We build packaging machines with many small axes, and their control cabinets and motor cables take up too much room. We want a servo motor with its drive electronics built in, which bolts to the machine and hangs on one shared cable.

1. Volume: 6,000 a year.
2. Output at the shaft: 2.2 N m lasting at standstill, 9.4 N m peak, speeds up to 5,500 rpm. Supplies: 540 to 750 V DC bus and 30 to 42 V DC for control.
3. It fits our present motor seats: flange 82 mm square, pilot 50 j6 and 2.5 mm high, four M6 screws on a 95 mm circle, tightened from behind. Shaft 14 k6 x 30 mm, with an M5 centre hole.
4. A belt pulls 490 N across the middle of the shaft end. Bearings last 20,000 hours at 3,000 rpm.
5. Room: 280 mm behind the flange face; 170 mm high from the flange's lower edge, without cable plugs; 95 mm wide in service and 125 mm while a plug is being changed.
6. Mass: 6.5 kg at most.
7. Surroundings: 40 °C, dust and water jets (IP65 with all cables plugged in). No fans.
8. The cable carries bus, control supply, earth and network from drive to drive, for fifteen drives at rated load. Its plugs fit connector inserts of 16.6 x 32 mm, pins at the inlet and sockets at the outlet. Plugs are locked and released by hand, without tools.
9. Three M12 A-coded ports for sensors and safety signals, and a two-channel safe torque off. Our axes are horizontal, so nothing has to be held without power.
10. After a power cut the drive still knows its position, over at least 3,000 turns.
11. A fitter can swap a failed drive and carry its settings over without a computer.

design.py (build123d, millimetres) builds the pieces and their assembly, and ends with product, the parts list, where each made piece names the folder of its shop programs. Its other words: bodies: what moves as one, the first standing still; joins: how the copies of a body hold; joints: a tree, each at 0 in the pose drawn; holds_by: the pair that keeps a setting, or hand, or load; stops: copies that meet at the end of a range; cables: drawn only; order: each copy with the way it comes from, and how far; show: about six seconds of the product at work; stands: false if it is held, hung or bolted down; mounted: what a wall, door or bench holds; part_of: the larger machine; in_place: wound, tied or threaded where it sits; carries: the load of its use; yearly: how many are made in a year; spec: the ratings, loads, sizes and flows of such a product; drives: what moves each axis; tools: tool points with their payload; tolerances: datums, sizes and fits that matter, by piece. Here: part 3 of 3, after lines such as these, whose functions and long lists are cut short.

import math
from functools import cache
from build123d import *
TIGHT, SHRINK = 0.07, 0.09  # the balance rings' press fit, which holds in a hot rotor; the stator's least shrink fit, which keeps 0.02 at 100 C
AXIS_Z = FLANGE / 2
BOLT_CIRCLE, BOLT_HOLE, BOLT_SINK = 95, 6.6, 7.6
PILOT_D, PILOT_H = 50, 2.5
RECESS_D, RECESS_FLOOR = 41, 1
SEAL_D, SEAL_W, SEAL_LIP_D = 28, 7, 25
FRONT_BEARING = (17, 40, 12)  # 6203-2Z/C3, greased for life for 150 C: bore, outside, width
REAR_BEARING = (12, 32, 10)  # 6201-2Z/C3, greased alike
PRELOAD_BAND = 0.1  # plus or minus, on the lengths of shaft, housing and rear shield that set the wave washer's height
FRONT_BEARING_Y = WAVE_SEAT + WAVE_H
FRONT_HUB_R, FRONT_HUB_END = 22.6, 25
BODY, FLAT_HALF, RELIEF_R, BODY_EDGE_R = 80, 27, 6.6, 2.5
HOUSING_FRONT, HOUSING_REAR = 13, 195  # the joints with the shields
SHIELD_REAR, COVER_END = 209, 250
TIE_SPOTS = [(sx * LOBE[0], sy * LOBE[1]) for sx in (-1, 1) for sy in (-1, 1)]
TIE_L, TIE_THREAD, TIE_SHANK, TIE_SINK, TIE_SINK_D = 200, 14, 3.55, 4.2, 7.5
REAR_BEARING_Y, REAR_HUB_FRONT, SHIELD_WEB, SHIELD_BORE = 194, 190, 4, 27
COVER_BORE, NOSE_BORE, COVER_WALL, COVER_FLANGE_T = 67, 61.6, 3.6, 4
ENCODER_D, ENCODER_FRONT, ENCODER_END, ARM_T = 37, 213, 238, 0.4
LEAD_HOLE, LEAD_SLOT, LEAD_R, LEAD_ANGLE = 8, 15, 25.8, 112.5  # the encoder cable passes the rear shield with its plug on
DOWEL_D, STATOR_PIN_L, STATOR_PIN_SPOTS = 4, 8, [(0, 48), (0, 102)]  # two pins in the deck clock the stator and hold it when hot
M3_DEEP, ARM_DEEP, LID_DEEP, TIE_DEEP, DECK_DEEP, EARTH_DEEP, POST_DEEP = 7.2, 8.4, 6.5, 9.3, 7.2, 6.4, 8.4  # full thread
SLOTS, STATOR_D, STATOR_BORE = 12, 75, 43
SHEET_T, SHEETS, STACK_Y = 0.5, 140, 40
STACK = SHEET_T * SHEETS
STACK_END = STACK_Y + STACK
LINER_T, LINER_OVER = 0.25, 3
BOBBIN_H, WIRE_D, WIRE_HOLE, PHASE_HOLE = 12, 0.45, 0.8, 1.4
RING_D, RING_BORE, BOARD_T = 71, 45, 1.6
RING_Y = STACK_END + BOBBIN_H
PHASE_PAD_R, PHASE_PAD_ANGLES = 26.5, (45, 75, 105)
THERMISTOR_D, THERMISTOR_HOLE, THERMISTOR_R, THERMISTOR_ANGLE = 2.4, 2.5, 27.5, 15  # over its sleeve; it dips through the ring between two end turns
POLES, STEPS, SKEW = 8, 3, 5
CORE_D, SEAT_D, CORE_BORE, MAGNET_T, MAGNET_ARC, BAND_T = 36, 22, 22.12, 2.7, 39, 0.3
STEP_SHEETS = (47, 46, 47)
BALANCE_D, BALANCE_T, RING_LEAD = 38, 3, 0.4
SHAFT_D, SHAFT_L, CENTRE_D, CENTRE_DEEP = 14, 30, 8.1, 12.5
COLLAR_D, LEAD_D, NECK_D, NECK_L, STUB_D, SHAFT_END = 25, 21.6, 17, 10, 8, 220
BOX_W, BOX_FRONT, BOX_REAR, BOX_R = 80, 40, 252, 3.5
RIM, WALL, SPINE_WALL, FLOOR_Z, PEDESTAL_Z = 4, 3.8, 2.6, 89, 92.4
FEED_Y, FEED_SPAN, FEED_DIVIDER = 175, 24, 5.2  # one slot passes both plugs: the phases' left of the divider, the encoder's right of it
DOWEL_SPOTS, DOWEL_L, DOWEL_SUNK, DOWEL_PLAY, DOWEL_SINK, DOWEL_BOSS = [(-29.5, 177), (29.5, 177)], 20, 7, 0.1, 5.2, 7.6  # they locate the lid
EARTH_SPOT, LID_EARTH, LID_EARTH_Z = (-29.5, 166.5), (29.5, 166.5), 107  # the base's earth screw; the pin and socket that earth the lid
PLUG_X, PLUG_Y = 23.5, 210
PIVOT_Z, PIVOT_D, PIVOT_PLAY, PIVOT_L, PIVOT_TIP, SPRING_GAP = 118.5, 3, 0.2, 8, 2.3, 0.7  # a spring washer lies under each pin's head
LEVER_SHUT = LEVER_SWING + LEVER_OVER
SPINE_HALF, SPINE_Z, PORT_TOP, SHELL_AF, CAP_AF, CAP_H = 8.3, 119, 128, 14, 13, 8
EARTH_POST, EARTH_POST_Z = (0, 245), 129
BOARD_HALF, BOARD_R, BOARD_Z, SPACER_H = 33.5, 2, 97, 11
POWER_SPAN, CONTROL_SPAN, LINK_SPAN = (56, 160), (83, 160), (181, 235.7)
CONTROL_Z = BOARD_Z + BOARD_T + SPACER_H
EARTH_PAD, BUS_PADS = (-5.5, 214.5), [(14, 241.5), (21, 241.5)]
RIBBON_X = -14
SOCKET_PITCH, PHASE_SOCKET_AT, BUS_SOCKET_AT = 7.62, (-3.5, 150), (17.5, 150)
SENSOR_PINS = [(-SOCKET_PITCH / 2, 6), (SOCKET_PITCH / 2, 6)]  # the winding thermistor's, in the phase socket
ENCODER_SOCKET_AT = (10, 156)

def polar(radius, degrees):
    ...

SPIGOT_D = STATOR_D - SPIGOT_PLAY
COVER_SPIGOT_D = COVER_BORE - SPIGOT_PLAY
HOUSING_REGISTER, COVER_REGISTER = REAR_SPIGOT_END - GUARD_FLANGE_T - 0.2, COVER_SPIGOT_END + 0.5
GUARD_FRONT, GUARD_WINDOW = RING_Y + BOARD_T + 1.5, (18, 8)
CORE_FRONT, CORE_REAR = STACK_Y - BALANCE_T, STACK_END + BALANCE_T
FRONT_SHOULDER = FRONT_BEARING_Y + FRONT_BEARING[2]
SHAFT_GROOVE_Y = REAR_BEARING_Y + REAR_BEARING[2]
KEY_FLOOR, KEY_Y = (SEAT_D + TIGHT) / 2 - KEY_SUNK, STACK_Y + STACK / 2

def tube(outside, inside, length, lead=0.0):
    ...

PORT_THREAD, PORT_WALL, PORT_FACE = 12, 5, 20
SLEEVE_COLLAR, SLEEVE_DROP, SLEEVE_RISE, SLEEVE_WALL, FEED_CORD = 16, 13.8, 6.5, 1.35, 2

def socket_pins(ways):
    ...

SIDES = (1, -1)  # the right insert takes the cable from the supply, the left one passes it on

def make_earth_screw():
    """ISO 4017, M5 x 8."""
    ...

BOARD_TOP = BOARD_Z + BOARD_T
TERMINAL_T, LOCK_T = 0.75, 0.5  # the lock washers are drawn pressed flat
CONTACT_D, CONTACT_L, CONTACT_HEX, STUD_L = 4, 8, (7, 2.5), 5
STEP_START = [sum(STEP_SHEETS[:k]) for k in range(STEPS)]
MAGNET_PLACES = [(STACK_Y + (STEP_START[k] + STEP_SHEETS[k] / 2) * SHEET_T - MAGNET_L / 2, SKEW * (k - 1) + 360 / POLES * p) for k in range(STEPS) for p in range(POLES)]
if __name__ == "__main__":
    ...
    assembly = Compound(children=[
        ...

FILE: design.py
        Pos(*EARTH_POST, EARTH_POST_Z + 1) * tube(10, 5.3, LOCK_T),  # Outer lock washer-1
        Pos(*EARTH_POST, EARTH_POST_Z + 1 + LOCK_T) * make_earth_screw(),  # Outer earth screw-1
    ])


# ---------------------------------------------------------------- product


def copies(name, count, first=1):
    return [f"{name}-{k}" for k in range(first, first + count)]


def put(names, way, travel):
    return {"put": [names] if isinstance(names, str) else names, "from": list(way), "travel": travel}


def made(folder, material, finish, **more):
    return {"folder": folder, "material": material, "finish": finish, **more}


def unit(name, material, finish, grams, **more):
    return {"bought": name, "material": material, "finish": finish, "grams": grams, **more}


def thread(male, d, pitch, start, end, at=(0, 0)):
    return {"male": male, "d": d, "pitch": pitch, "from": [*at, start], "to": [*at, end]}


def cable(d, finish, *stations):
    return {"d": d, "finish": finish, "through": [["frame", list(at), list(way)] for at, way in stations]}


def on_ring(radius, angle, y):
    """A point of the motor, in the product's frame."""
    across, up = polar(radius, angle)
    return -across, y, AXIS_Z + up


FRONT, REAR, TOP, BOTTOM, RIGHT, LEFT = (0, -1, 0), (0, 1, 0), (0, 0, 1), (0, 0, -1), (1, 0, 0), (-1, 0, 0)
STATOR_SHEETS, ROTOR_SHEETS = copies("Stator lamination", SHEETS), copies("Rotor lamination", SHEETS)
LINERS, COILS, MAGNETS = copies("Slot liner", SLOTS), copies("Stator coil", SLOTS), copies("Magnet", POLES * STEPS)
WEDGES, ROTOR_PACKS = copies("Slot wedge", SLOTS), [ROTOR_SHEETS[start:start + count] for start, count in zip(STEP_START, STEP_SHEETS)]
INSERTS = ["Pin insert-1", "Socket insert-1"]
FRONT_BOBBINS, REAR_BOBBINS = copies("Tooth insulator", SLOTS), copies("Tooth insulator", SLOTS, SLOTS + 1)
PLUG_Z, PLUG_END, FLOOR_LANE = BOARD_TOP + 4.3, PHASE_SOCKET_AT[1] + 16, FLOOR_Z + 2
BLACK, CASTING, GLASS_PBT, LAMINATION = "#161616 paint", "aluminium A380", "PBT-GF30 V0", "electrical steel M400-50A"
K6 = [0, 0.012]
UNDER = [-0.03, 0]  # of the housing's bores and of the spigots in them
ENCODER = "optical absolute encoder 37 mm, 128 periods, 4096 turns, 7 to 12 V, with torque arm and plug"
INSERT = "hybrid connector insert with {}, finger-safe IP2X, leading earth, screw-down board mount, 3 x 25 A 850 V, 2 x 15 A 60 V, screened Ethernet"


def pack(name, sheets):
    return {"group": name, "steps": [{"put": sheets[:1]}, *[put(sheet, REAR, 2) for sheet in sheets[1:]]]}


def lever_group(k):
    """Frame and lever are pinned together on the bench, and screwed to the lid with the lever open."""
    outward = (REAR, FRONT) if k == 0 else (FRONT, REAR)
    ends = [(2 * k + 1 + e, way, tuple(-v for v in way)) for e, way in enumerate(outward)]
    return [{"group": f"latch {k + 1}", "steps": [
                {"put": [f"Connector frame-{k + 1}"]}, put(f"Plug gasket-{k + 1}", TOP, 8),
                {"group": f"lever {k + 1}", "steps": [{"put": [f"Locking lever-{k + 1}"]},
                                                      *[step for n, _, inward in ends for step in (put(f"Latch roller-{n}", inward, 8), put(f"Roller rivet-{n}", inward, 12))]]},
                put(f"@lever {k + 1}", TOP, 30), *[step for n, way, _ in ends for step in (put(f"Pivot washer-{n}", way, 3), put(f"Pivot pin-{n}", way, PIVOT_L + 1))]]},
            put(f"Frame gasket-{k + 1}", TOP, 25), put(f"@latch {k + 1}", TOP, 25), put(copies("Frame screw", 4, 4 * k + 1), TOP, 30)]


def phase_lead(colour, angle, x, pin):
    low = AXIS_Z + math.sqrt(PHASE_PAD_R**2 - x**2)
    return cable(1.8, colour, (on_ring(PHASE_PAD_R, angle, RING_Y + BOARD_T), REAR), ((x, FEED_Y - 10, low), REAR), ((x, FEED_Y - 1, low + 9), TOP), ((x, FEED_Y - 1, 94), TOP),
                 ((PHASE_SOCKET_AT[0] + pin[0], PLUG_END, PLUG_Z), FRONT))


def bus_lead(colour, start, lane, inner, pin):
    """It runs under the connector board, outside the inserts' inner boss and inside the base screw."""
    return cable(2, colour, ((*start, BOARD_Z), BOTTOM), ((start[0], start[1] - 6.5, FLOOR_LANE - 0.6), FRONT), ((lane, PLUG_Y + 4, FLOOR_LANE), FRONT), ((lane, PLUG_Y - 4, FLOOR_LANE), FRONT),
                 ((inner, 191, FLOOR_LANE), FRONT), ((inner, 185, FLOOR_LANE + 1), FRONT), ((BUS_SOCKET_AT[0] + pin[0], PLUG_END, PLUG_Z), FRONT))


product = {
    "name": "Motor-integrated servo drive, 82 mm flange",
    "yearly": 6000,
    "part_of": "packaging machine",
    "stands": False,
    "mounted": ["Front flange-1"],
    # The grams of bought units are estimates. Screws go in with thread lock, but for the earth screws and those in the memory cover
    "pieces": {
        "Motor housing": made("motor_housing", "aluminium 6063-T6", BLACK),
        "Front flange": made("front_flange", CASTING, "aluminium", threads=[thread(False, 4, 0.7, HOUSING_FRONT, HOUSING_FRONT - TIE_DEEP, at) for at in TIE_SPOTS]),
        "Rear shield": made("rear_shield", CASTING, BLACK),
        "Encoder cover": made("encoder_cover", CASTING, BLACK),
        "Stator lamination": made("stator_lamination", LAMINATION, "grey steel"),
        "Stator pin": {"bought": "ISO2338 4x8"},
        "Slot liner": made("slot_liner", "PET", "#e8dfc0 plastic"),
        "Slot wedge": made("slot_wedge", GLASS_PBT, "#d9d4c4 plastic"),
        "Tooth insulator": made("tooth_insulator", GLASS_PBT, "#d9d4c4 plastic"),
        "Stator coil": unit("enamelled copper wire 0.45 mm, grade 2, inverter duty, 72 turns, resin-impregnated", "copper", "copper", 21),
        "Phase ring": made("phase_ring", "FR4", "green"),
        "Winding thermistor": unit("NTC thermistor 10k, bead 1.3 in a closed cap 2.4 of aramid paper and film, 2.5 kV", "aramid", "#303030 plastic", 0.1),
        "Lead guard": made("lead_guard", GLASS_PBT, "#d9d4c4 plastic"),
        "Shaft": made("shaft", "steel C45", "steel"),
        "Rotor key": unit("parallel key DIN6885 A 6 x 6 x 40, steel C45", "steel C45", "bright steel", 10.9),
        "Rotor lamination": made("rotor_lamination", LAMINATION, "grey steel"),
        "Balance ring": made("balance_ring", "brass C360", "brass"),
        "Magnet": unit("NdFeB arc magnet N42SH, 39 degrees x 2.7 x 23, nickel plated", "NdFeB", "nickel", 6.1),
        "Rotor band": unit("aramid cord in epoxy, wound 0.3 thick", "aramid", "#c9a227 plastic", 3.7),
        "Front bearing inner ring": {"bought": "BEARING 6203"},
        "Front bearing outer ring": {"bought": "BEARING 6203"},
        "Rear bearing inner ring": {"bought": "BEARING 6201"},
        "Rear bearing outer ring": {"bought": "BEARING 6201"},
        "Wave washer": unit("wave spring washer for bearing 6203, 39.6 x 33.2 x 0.5, 70 N", "spring steel", "bright steel", 1.4, flexible=True),
        "Bore circlip": unit("bore circlip DIN 472 32 x 1.2, groove 33.7 x 1.3", "spring steel", "blackened spring steel", 2.3, flexible=True),
        "Shaft circlip": unit("shaft circlip DIN 471 12 x 1, groove 11.5 x 1.1", "spring steel", "blackened spring steel", 0.5, flexible=True),
        "Shaft seal": unit("rotary shaft seal 17 x 28 x 7, type AS, FKM", "rubber FKM", "#1a110d rubber", 6.5),
        "Shield O-ring": {"bought": "ORING 72x1.5"},
        "Cover O-ring": {"bought": "ORING 64x1.5"},
        "Tie screw": made("tie_screw", "bolt steel 23MnB4", "blackened steel", threads=[thread(True, 4, 0.7, -TIE_L, TIE_THREAD - TIE_L)]),  # tightened to 1.8 kN
        "Lead grommet": unit("slit grommet for a 15 x 8 slot, bore 4, silicone", "silicone", "black rubber", 0.7),
        "Encoder": unit(ENCODER, "aluminium", "#8a8d90 paint", 70),
        "Encoder hub": unit(ENCODER, "stainless steel", "steel", 10),
        "Hub screw": {"bought": "ISO4762 M4x10"},
        "Torque arm screw": {"bought": "ISO7045 M3x8"},
        "Cover screw": {"bought": "ISO4762 M4x10", "finish": "blackened steel"},
        "Rating plate": made("rating_plate", "PET", "#c4c6c8 plastic"),
        "Heat foil": made("heat_foil", "silicone", "#8f9498 rubber"),
        "Feed-through sleeve": made("feed_sleeve", GLASS_PBT, "#d9d4c4 plastic"),
        "Feed-through O-ring": unit("O-ring 31 x 2, FKM", "rubber FKM", "black rubber", 0.6),  # drawn as it lies round the sleeve's collar
        "Electronics base": made("electronics_base", CASTING, BLACK),
        "Base screw": {"bought": "ISO4762 M4x10"},
        "Lid dowel": {"bought": "ISO2338 4x20"},
        "Power module": unit("IGBT power module, six switches with gate drivers and thermistor, 1200 V 10 A, DIP 36 x 23", "epoxy", "black plastic", 7),  # set on heat paste
        "Module screw": {"bought": "ISO7045 M3x8"},
        "Power board": made("power_board", "FR4", "green"),
        "Phase socket": unit("keyed board socket, 3 ways at 7.62, 1000 V 12 A, and 2 signal ways", "PA66", "#3f9a4d plastic", 2.2),
        "Phase plug": unit("keyed crimp plug, 3 ways at 7.62, 1000 V 12 A, and 2 signal ways", "PA66", "#3f9a4d plastic", 3),
        "Bus socket": unit("keyed board socket, 2 ways at 7.62, 1000 V 12 A", "PA66", "#3f9a4d plastic", 1.5),
        "Bus plug": unit("keyed crimp plug, 2 ways at 7.62, 1000 V 12 A", "PA66", "#3f9a4d plastic", 2),
        "Stacking header": unit("pin header 2x10, 2.54 mm pitch, straight, 3 A", "PBT", "black plastic", 1.3),
        "Bleed resistor": unit("chip resistor 39k, 1 %, 1 W, size 2512", "epoxy", "black plastic", 0.04),
        "Spacer": unit("male-female hexagon standoff M3 x 11 + 6, 5.5 across flats, brass", "brass", "brass", 2.4, threads=[thread(True, 3, 0.5, 0, -6), thread(False, 3, 0.5, SPACER_H, SPACER_H - 7.5)]),
        "Control board": made("control_board", "FR4", "green"),
        "Stacking socket": unit("pin header, female 2x10, 2.54 mm pitch, 8.5 mm high, 3 A", "PBT", "black plastic", 0.9),
        "Insulating sheet": made("insulating_sheet", "PC V0", "#2a2a2a plastic"),
        "Processor": unit("microcontroller STM32F407VE, LQFP-100, 3.3 V 0.35 W", "epoxy", "black plastic", 0.7),
        "Network controller": unit("EtherCAT slave controller LAN9252, two ports, -40 to 105 C, QFN-64, 3.3 V 0.6 W", "epoxy", "black plastic", 0.2),
        "Thermal pad": made("thermal_pad", "silicone", "#7f9fc8 rubber"),
        "Encoder socket": unit("latched board socket with its plug, 8 ways at 1.25, 50 V 1 A", "PA9T", "#e8e0cc plastic", 0.5),
        "Card socket": unit("upright microSD socket, 3.3 V", "LCP", "black plastic", 0.8),
        "Memory card": unit("microSD card, industrial, 3.3 V", "epoxy", "black plastic", 0.25),  # it carries firmware and parameters to a replacement drive
        "Connector board": made("connector_board", "FR4", "green"),
        "Board screw": {"bought": "ISO7045 M3x8"},
        "Pin insert": unit(INSERT.format("pins"), "PA66 V0", "#141414 plastic", 32),
        "Socket insert": unit(INSERT.format("sockets"), "PA66 V0", "#141414 plastic", 34),
        "Insert screw": {"bought": "ISO7045 M3x10"},
        "Port contacts": unit("circular connector M12 A, 5 pins, board-mount contact carrier, 60 V 4 A", "PA66", "black plastic", 3),
        "Earth terminal": unit("crimp ring terminal M4, bare, 1.5-2.5 mm2", "copper, tinned", "tin", 0.7),
        "Inner lock washer": {"bought": "DIN137 M4"},
        "Inner earth screw": {"bought": "ISO4762 M4x6"},
        "Earth socket": unit("contact socket 4 mm with M4 stud, hexagon 7, 50 A", "brass, nickel plated", "nickel", 3.6, threads=[thread(True, 4, 0.7, 0, -STUD_L)]),
        "Earth pin": unit("lamella contact pin 4 mm with M4 stud, hexagon 7, 50 A", "brass, nickel plated", "nickel", 2.4, threads=[thread(True, 4, 0.7, 0, -STUD_L)]),
        "Housing seal": made("housing_seal", "rubber FKM", "black rubber"),
        "Thermal break": made("thermal_break", GLASS_PBT, "#2c2c2c plastic"),
        "Lid": made("lid", CASTING, BLACK),
        "Lid screw": {"bought": "ISO7380 M5x25", "finish": "blackened steel"},
        "Memory gasket": made("memory_gasket", "foam", "black rubber"),  # closed-cell EPDM
        "Memory cover": made("memory_cover", "PC V0", "#1c1c1c plastic"),
        "Light pipe": unit("light pipe 3 x 21, domed head 5", "PC", "#6b6a60 plastic", 0.2),
        "Memory cover screw": {"bought": "ISO7045 M3x8", "finish": "stainless steel"},
        "Frame gasket": made("frame_gasket", "rubber NBR", "black rubber"),
        "Connector frame": made("connector_frame", "zinc", BLACK),
        "Plug gasket": made("plug_gasket", "foam", "black rubber"),  # closed-cell EPDM, self-adhesive
        "Frame screw": {"bought": "ISO7045 M3x12", "finish": "stainless steel"},
        "Locking lever": made("locking_lever", "stainless steel 304", "stainless steel"),
        "Pivot pin": unit("grooved pin 3 x 8, round head, stainless, ISO 8746", "stainless steel", "stainless steel", 0.6),
        "Pivot washer": {"bought": "DIN137 M3", "finish": "stainless steel"},
        "Latch roller": unit("spacer sleeve 3.1 x 5 x 3, stainless", "stainless steel", "stainless steel", 0.3),  # its rivet clamps it, so it slides on the plug's ramp and doesn't roll
        "Roller rivet": unit("semi-tubular rivet 3 x 7, oval head, stainless, grips 5", "stainless steel", "stainless steel", 0.45, set=True),
        "Port shell": unit("circular connector M12, screw-in shell, hexagon 14, with its sealing ring, IP67", "brass, nickel plated", "blackened brass", 7,
                           threads=[thread(True, PORT_THREAD, 1, 0, -PORT_WALL), thread(False, 12, 1, PORT_TOP - SPINE_Z, 1)]),
        "Port cap": unit("screw plug M12 x 1 for an unused socket, hexagon 13, IP67", "PA66", "#141414 plastic", 1.8, threads=[thread(True, 12, 1, 0, -6)]),
        "Earth washer": {"bought": "ISO7089 M5", "finish": "stainless steel"},
        "Outer lock washer": {"bought": "DIN137 M5", "finish": "stainless steel"},
        "Outer earth screw": {"bought": "ISO4017 M5x8", "finish": "stainless steel"},
    },
    "bodies": {
        "frame": ["Front flange-1"],
        "rotor": ["Shaft-1", "Rotor key-1", *ROTOR_SHEETS, *copies("Balance ring", 2), *MAGNETS, "Rotor band-1", "Front bearing inner ring-1", "Rear bearing inner ring-1", "Shaft circlip-1", "Encoder hub-1", "Hub screw-1"],
        **{f"{side} lever": [f"Locking lever-{k + 1}", *copies("Latch roller", 2, 2 * k + 1), *copies("Roller rivet", 2, 2 * k + 1)] for k, side in enumerate(("right", "left"))},
    },
    "joins": [
        *[[sheet, "Motor housing-1", "press"] for sheet in STATOR_SHEETS],  # a shrink fit: the housing goes on hot
        *[[pin, "Motor housing-1", "press"] for pin in copies("Stator pin", 2)],
        ["Lead guard-1", "Motor housing-1", "glue"],
        *[[*pair, "glue"] for sheets in (STATOR_SHEETS, *ROTOR_PACKS) for pair in zip(sheets, sheets[1:])],  # the bonding varnish
        *[[sheet, "Shaft-1", "glue"] for sheet in ROTOR_SHEETS],
        *[[part, "Shaft-1", "press"] for part in ("Rotor key-1", *copies("Balance ring", 2))],
        # the impregnating resin bonds the whole winding to the stack; one neighbour is named for each piece
        *[[liner, coil, "glue"] for liner, coil in zip(LINERS, COILS)],
        *[[wedge, liner, "glue"] for wedge, liner in zip(WEDGES, LINERS)],
        *[[bobbin, sheet, "glue"] for bobbins, sheet in ((FRONT_BOBBINS, STATOR_SHEETS[0]), (REAR_BOBBINS, STATOR_SHEETS[-1])) for bobbin in bobbins],
        *[[coil, bobbin, "glue"] for coil, bobbin in zip(COILS, REAR_BOBBINS)],
        *[["Phase ring-1", coil, "solder"] for coil in COILS],
        ["Winding thermistor-1", "Phase ring-1", "glue"],
        *[[magnet, ROTOR_SHEETS[STEP_START[k // POLES] + 20], "glue"] for k, magnet in enumerate(MAGNETS)],
        *[["Rotor band-1", magnet, "glue"] for magnet in MAGNETS],
        # bearing seats are drawn at the rings' own sizes; their fits, k6 and K7, stand under "tolerances"
        ["Front bearing inner ring-1", "Shaft-1", "press"], ["Rear bearing inner ring-1", "Shaft-1", "press"],
        ["Rear bearing outer ring-1", "Rear shield-1", "press"], ["Shaft seal-1", "Front flange-1", "press"],
        ["Rating plate-1", "Motor housing-1", "glue"], ["Insulating sheet-1", "Control board-1", "glue"],  # both are self-adhesive, as are the thermal pads
        *[[part, "Power board-1", "solder"] for part in ("Power module-1", "Phase socket-1", "Bus socket-1", "Stacking header-1", *copies("Bleed resistor", 6))],
        *[[part, "Control board-1", "solder"] for part in ("Stacking socket-1", "Processor-1", "Network controller-1", "Encoder socket-1", "Card socket-1")],
        *[[part, "Connector board-1", "solder"] for part in (*INSERTS, *copies("Port contacts", 3))],
        ["Phase plug-1", "Phase socket-1", "press"], ["Bus plug-1", "Bus socket-1", "press"],  # held by their own latches, which aren't drawn
        *[[pad_copy, "Lid-1", "glue"] for pad_copy in copies("Thermal pad", 2)],
        *[[pipe_copy, "Memory cover-1", "glue"] for pipe_copy in copies("Light pipe", 2)],  # the bond seals them
        ["Lead grommet-1", "Rear shield-1", "press"],
        ["Memory card-1", "Card socket-1", "press"],
        *[[dowel, "Electronics base-1", "press"] for dowel in copies("Lid dowel", 2)],
        *[[f"Plug gasket-{n}", f"Connector frame-{n}", "glue"] for n in (1, 2)],
        *[[f"Pivot pin-{n + 1}", f"Connector frame-{n // 2 + 1}", "press"] for n in range(4)],
        *[[f"Roller rivet-{n + 1}", f"Locking lever-{n // 2 + 1}", "stake"] for n in range(4)],
    ],
    "joints": [
        {"name": "shaft", "type": "hinge", "on": "frame", "moves": "rotor", "at": [0, FRONT_BEARING_Y, AXIS_Z], "axis": [0, -1, 0]},
        # Spring washers keep a lever where it is put; the cable's plug, which isn't drawn, keeps it shut past centre against its gasket
        *[{"name": f"{side} lever", "type": "hinge", "on": "frame", "moves": f"{side} lever", "at": [s * PLUG_X, PLUG_Y, PIVOT_Z], "axis": [0, -s, 0], "range": [0, LEVER_SHUT],
           "holds_by": [f"Pivot washer-{2 * k + 1}", f"Locking lever-{k + 1}"]} for k, (side, s) in enumerate(zip(("right", "left"), SIDES))],
    ],
    "stops": [{"joint": f"{side} lever", "at": at, "between": [f"Locking lever-{k + 1}", "Lid-1"]} for k, side in enumerate(("right", "left")) for at in (0, LEVER_SHUT)],
    # Direct drive, rated at standstill with 1.5 A; its peak takes 6.8 A, and the last of its speed takes field weakening.
    "drives": [{"joint": "shaft", "by": ["Stator coil-1", "Magnet-1"], "rated": 2.2, "peak": 9.4, "speed": 33000, "brake": False}],
    "tools": [{"on": "Shaft-1", "at": [0, -SHAFT_L / 2, AXIS_Z], "payload_kg": 50}],
    "carries": [{"on": ["Shaft-1"], "newtons": 490}],
    # Rails:  DC bus 540 to 750 V, 25 A looped through from the pin insert to the socket insert; this drive takes 1.5 A, 8 A at the peak, through the bus leads and a fuse in each pole.
    #         Its 7 uF keep the ripple to 21 V, and fall under 60 V in 4.1 s through the six bleed resistors. The supply unit watches the bus for earth faults.
    #         Control supply 30 to 42 V, 0.3 A, from the inserts through a 1 A fuse and the ribbon; the control board makes 12 V 0.7 A (power board, ports, and 11 V for the encoder) and 3.3 V 0.6 A.
    #         On the power board: 3.3 V 0.05 A for the couplers; gate supply 15 V 0.06 A, with reinforced insulation, and 5 V 0.07 A from that.
    # Motor:  power module (1200 V, 10 A, tripped at 15 A), phase socket, three leads of 1 mm2, phase ring.
    # Winding thermistor: one pair to the phase socket; it is read on the bus side of the barrier.
    # Encoder: control board, encoder socket, one screened cable, insulated for the bus voltage as all leads are.
    # Stop:   two safe-torque-off inputs at the third M12 port (off under 5 V or 1.5 mA, on from 15 V) cut the current of the upper and the lower gate couplers. No brake, no fan.
    # Earth:  inserts and connector board; from there a lead of 2.5 mm2 to a screw of its own in the base. A pin in the lid enters a socket in the base.
    #         The base's bare feet earth the motor. A second earth wire goes to the screw on top of the lid.
    "cables": [
        *[phase_lead(*lead) for lead in zip(("brown plastic", "black plastic", "grey plastic"), PHASE_PAD_ANGLES, (-9, -5, -1), socket_pins(3))],
        cable(1.4, "white plastic", (on_ring(THERMISTOR_R, THERMISTOR_ANGLE, RING_Y + BOARD_T), REAR), (on_ring(29.5, 35, 143), (0.4, 1, 0.6)), ((-13, FEED_Y - 10, 66), REAR), ((-13, FEED_Y - 1, 75), TOP),
              ((-13, FEED_Y - 1, 94), TOP), ((PHASE_SOCKET_AT[0] + SENSOR_PINS[0][0], PLUG_END, PLUG_Z + 2), FRONT)),
        cable(3.5, "orange plastic", ((3, ENCODER_END - 12.5, AXIS_Z + 21.5), FRONT), *[(on_ring(LEAD_R, LEAD_ANGLE, y), FRONT) for y in (SHIELD_REAR + 1, SHIELD_REAR - 6)],
              (on_ring(LEAD_R + 2, LEAD_ANGLE, HOUSING_REGISTER), FRONT), ((9.5, FEED_Y, 78), TOP), ((9.5, FEED_Y, 99), TOP), ((9.5, ENCODER_SOCKET_AT[1] + 4.5, CONTROL_Z + BOARD_T + 2.2), FRONT)),
        *[bus_lead(*lead) for lead in zip(("red plastic", "blue plastic"), BUS_PADS, (17.5, 20), (12.8, 15.1), socket_pins(2))],
        cable(2.6, "#9bc53d plastic", ((EARTH_SPOT[0] + 10, EARTH_SPOT[1] + 10, PEDESTAL_Z + 1.65), (1, 1, 0)), ((EARTH_PAD[0], 196, FLOOR_LANE), REAR), ((EARTH_PAD[0], EARTH_PAD[1] - 9, FLOOR_LANE - 0.5), REAR),
              ((*EARTH_PAD, BOARD_Z), (0, 1, 3))),
        cable(0.3, "white plastic", ((RIBBON_X, CONTROL_SPAN[1] - 3, CONTROL_Z + BOARD_T + 0.8), REAR), ((RIBBON_X, 172, 109), (0, 1, -1)), ((RIBBON_X, LINK_SPAN[0] + 3, BOARD_TOP + 0.8), REAR)),
    ],
    "order": [
        {"group": "stator", "steps": [
            {"put": STATOR_SHEETS[:1]}, *[put(sheet, REAR, 2) for sheet in STATOR_SHEETS[1:]],
            put(LINERS, REAR, STACK + LINER_OVER + 2), put(FRONT_BOBBINS, FRONT, 5), put(REAR_BOBBINS, REAR, 5),
            *[{"put": [coil], "in_place": "wound"} for coil in COILS],
            put(WEDGES, REAR, STACK + BOBBIN_H + 8),
            {"group": "ring", "steps": [{"put": ["Phase ring-1"]}, put("Winding thermistor-1", REAR, 9)]}, put("@ring", REAR, 10)]},
        {"put": ["Motor housing-1"]}, put(copies("Stator pin", 2), TOP, STATOR_PIN_L + 2),
        # through the open rear end, the phase plug and the encoder cable's board plug are passed up the feed-through; the guard then shuts the leads off from the rotor
        put("@stator", FRONT, STACK_END + 6), put("Feed-through sleeve-1", TOP, SLEEVE_DROP + 4), put("Lead guard-1", REAR, HOUSING_REAR - GUARD_FRONT + 2),
        {"group": "rotor", "steps": [
            {"put": ["Shaft-1"]}, put("Balance ring-2", FRONT, CORE_REAR + SHAFT_L + 1), put("Rotor key-1", LEFT, 6),
            *[step for k in reversed(range(STEPS)) for step in (pack(f"pack {k + 1}", ROTOR_PACKS[k]), put(f"@pack {k + 1}", FRONT, STACK_END + SHAFT_L + 1))],
            put("Balance ring-1", FRONT, STACK_Y + SHAFT_L + 1),
            *[put(magnet, [round(v, 4) for v in (-polar(1, a)[0], 0, polar(1, a)[1])], 5) for magnet, (_, a) in zip(MAGNETS, MAGNET_PLACES)],
            {"put": ["Rotor band-1"], "in_place": "wound"},
            put(["Front bearing inner ring-1", "Front bearing outer ring-1"], FRONT, FRONT_SHOULDER + SHAFT_L + 2),
            {"group": "rear shield", "steps": [
                {"put": ["Rear shield-1"]}, put(["Rear bearing inner ring-1", "Rear bearing outer ring-1"], FRONT, 18), put("Bore circlip-1", FRONT, 8),
                put("Shield O-ring-2", FRONT, 8), put("Cover O-ring-1", REAR, 8)]},
            put("@rear shield", REAR, 35), put("Shaft circlip-1", REAR, 18)]},
        put("@rotor", REAR, 230), put("Lead grommet-1", REAR, 12),  # the encoder's plug comes through the shield as that closes
        {"group": "front flange", "steps": [{"put": ["Front flange-1"]}, put("Wave washer-1", REAR, 16), put("Shield O-ring-1", REAR, 8)]},
        put("@front flange", FRONT, FRONT_HUB_END + SHAFT_L + 2),
        put(copies("Tie screw", 4), REAR, TIE_L + 12),
        put("Shaft seal-1", FRONT, 40),
        put(["Encoder-1", "Encoder hub-1"], REAR, 15), put("Hub screw-1", REAR, 26), put(copies("Torque arm screw", 2), REAR, 38),
        put("Encoder cover-1", REAR, 32), put(copies("Cover screw", 4), REAR, 50),
        put("Feed-through O-ring-1", TOP, 10), put("Heat foil-1", TOP, 8),
        {"group": "base", "steps": [{"put": ["Electronics base-1"]}, put("Earth socket-1", TOP, 8), put(copies("Lid dowel", 2), TOP, DOWEL_SUNK + 2)]},
        put("@base", TOP, 15), put(copies("Base screw", 6), TOP, 22),
        {"group": "power board", "steps": [{"put": ["Power board-1"]}, put("Power module-1", BOTTOM, 6), put(["Phase socket-1", "Bus socket-1", "Stacking header-1", *copies("Bleed resistor", 6)], TOP, 6)]},
        put("@power board", TOP, 15), put(copies("Module screw", 2), TOP, 22), put(copies("Spacer", 4), TOP, 12),
        # the bus leads with their plug and the earth lead with its terminal come soldered to the connector board
        {"group": "connector board", "steps": [{"put": ["Connector board-1"]}, put([*INSERTS, *copies("Port contacts", 3)], TOP, 6)]},
        put("@connector board", TOP, 14), put(copies("Insert screw", 6), TOP, 45),
        put("Earth terminal-1", TOP, 18), put("Inner lock washer-1", TOP, 18), put("Inner earth screw-1", TOP, 24),
        put(["Phase plug-1", "Bus plug-1"], REAR, 9),
        {"group": "control board", "steps": [{"put": ["Control board-1"]}, put(["Processor-1", "Network controller-1", "Encoder socket-1", "Card socket-1"], TOP, 3),
                                             put(["Stacking socket-1", "Insulating sheet-1"], BOTTOM, 6)]},
        put("@control board", TOP, 12), put(copies("Board screw", 4), TOP, 20),
        put("Housing seal-1", TOP, 42), put("Thermal break-1", TOP, 42),
        {"group": "lid", "steps": [{"put": ["Lid-1"]}, put(copies("Thermal pad", 2), BOTTOM, 24), put("Housing seal-2", BOTTOM, 4), put("Earth pin-1", BOTTOM, 18)]},
        put("@lid", TOP, 40), put(copies("Lid screw", 4), TOP, 50),
        put(copies("Port shell", 3), TOP, 20), put(copies("Port cap", 3), TOP, 12),
        *lever_group(0), *lever_group(1),
        put("Earth washer-1", TOP, 10), put("Outer lock washer-1", TOP, 10), put("Outer earth screw-1", TOP, 16),
        put("Memory card-1", TOP, 16), put("Memory gasket-1", TOP, 10),
        {"group": "memory cover", "steps": [{"put": ["Memory cover-1"]}, put(copies("Light pipe", 2), TOP, 24)]},
        put("@memory cover", TOP, 25), put(copies("Memory cover screw", 4), TOP, 14),
        put("Rating plate-1", RIGHT, 5),
    ],
    "show": [
        {"move": {"right lever": LEVER_SHUT, "left lever": LEVER_SHUT}, "seconds": 1},
        {"move": {"shaft": 1080}, "seconds": 2}, {"move": {"shaft": 720}, "seconds": 1}, {"move": {"shaft": 1440}, "seconds": 1.5},
        {"move": {"right lever": 0, "left lever": 0}, "seconds": 1},
    ],
    "tolerances": {
        "Shaft": {"general": "ISO 2768-mK", "datums": [[FRONT_BEARING[0] / 2, 0, FRONT_BEARING_Y + 5], [REAR_BEARING[0] / 2, 0, REAR_BEARING_Y + 5], [NECK_D / 2 - 1, 0, REAR_BEARING_Y]],
                  "features": [{"at": [SHAFT_D / 2, 0, -SHAFT_L / 2], "size": K6, "position": 0.035, "ra": 0.8},
                               {"at": [LEAD_D / 2 - 1, 0, FRONT_SHOULDER], "place": PRELOAD_BAND},
                               *[{"at": [bore / 2, 0, y + width / 2], "size": K6, "ra": 0.4} for (bore, _, width), y in ((FRONT_BEARING, FRONT_BEARING_Y), (REAR_BEARING, REAR_BEARING_Y))],
                               {"at": [-(SEAT_D + TIGHT) / 2, 0, KEY_Y], "size": "h6", "position": 0.03, "ra": 0.8},
                               {"at": [STUB_D / 2, 0, SHAFT_END - 3], "size": "h6", "position": 0.02, "ra": 0.8}]},
        "Balance ring": {"general": "ISO 2768-mK", "features": [{"at": [SEAT_D / 2, 0, BALANCE_T / 2], "size": "H7"}]},
        "Rotor lamination": {"general": "ISO 2768-fH", "features": [{"at": [-CORE_BORE / 2, 0, SHEET_T / 2], "size": [-0.02, 0.04]}]},
        "Stator lamination": {"general": "ISO 2768-fH", "features": [{"at": [(STATOR_D + SHRINK) / 2, 0, SHEET_T / 2], "size": [0, 0.05]}]},
        "Motor housing": {"general": "ISO 2768-mK", "datums": [[STATOR_D / 2, 0, KEY_Y], [BODY / 2 - 1, 0, HOUSING_FRONT]],
                          "features": [{"at": [STATOR_D / 2, 0, KEY_Y], "size": UNDER, "ra": 1.6},
                                       {"at": [STATOR_D / 2, 0, HOUSING_REAR - 3], "size": UNDER, "position": 0.08, "ra": 1.6},
                                       {"at": [BODY / 2 - 1, 0, HOUSING_REAR], "place": PRELOAD_BAND}]},
        "Front flange": {"general": "ISO 2768-mK", "datums": [[BODY / 2 - 5, 0, 0], [PILOT_D / 2, 0, -1]],
                         "features": [{"at": [PILOT_D / 2, 0, -1], "size": [-0.005, 0.011], "ra": 1.6},  # j6
                                      {"at": [FRONT_BEARING[1] / 2, 0, FRONT_BEARING_Y + 5], "size": "H7", "position": 0.04, "ra": 0.8},
                                      {"at": [SPIGOT_D / 2, 0, HOUSING_FRONT + 0.7], "size": UNDER, "position": 0.04},
                                      {"at": [SEAL_D / 2, 0, RECESS_FLOOR + SEAL_W / 2], "size": "H8", "ra": 1.6}]},
        "Rear shield": {"general": "ISO 2768-mK", "datums": [[BODY / 2 - 1.5, 0, HOUSING_REAR], [SPIGOT_D / 2, 0, HOUSING_REAR - 0.7]],
                        "features": [{"at": [REAR_BEARING[1] / 2, 0, REAR_BEARING_Y + 5], "size": [-0.018, 0.007], "position": 0.04, "ra": 0.8},  # K7
                                     {"at": [SHIELD_BORE / 2 + 1, 0, SHAFT_GROOVE_Y], "place": PRELOAD_BAND},
                                     {"at": [SPIGOT_D / 2, 0, HOUSING_REAR - 0.7], "size": UNDER},
                                     {"at": [COVER_SPIGOT_D / 2, 0, SHIELD_REAR + 0.7], "size": "h8"}]},
        "Encoder cover": {"general": "ISO 2768-mK", "features": [{"at": [COVER_BORE / 2, 0, SHIELD_REAR + 3], "size": "H8"}]},
    },
    "spec": {
        "grams": 5500, "size": [None, BOX_REAR + SHAFT_L, None], "volts": 750, "watts": 750, "rpm": 5500,  # the watts are an estimate
        "ip": 65,  # only with a plug latched on each hybrid connector
        "mates": [["Front flange-1", f"PCD {BOLT_CIRCLE}"], ["Shaft-1", "M5"]],
        "loads": [{"joint": "shaft", "newton_metres": 9.4}, {"on": "Shaft-1", "newtons": 490, "way": [0, 0, -1], "at": [0, -SHAFT_L / 2, AXIS_Z]}],
    },
}
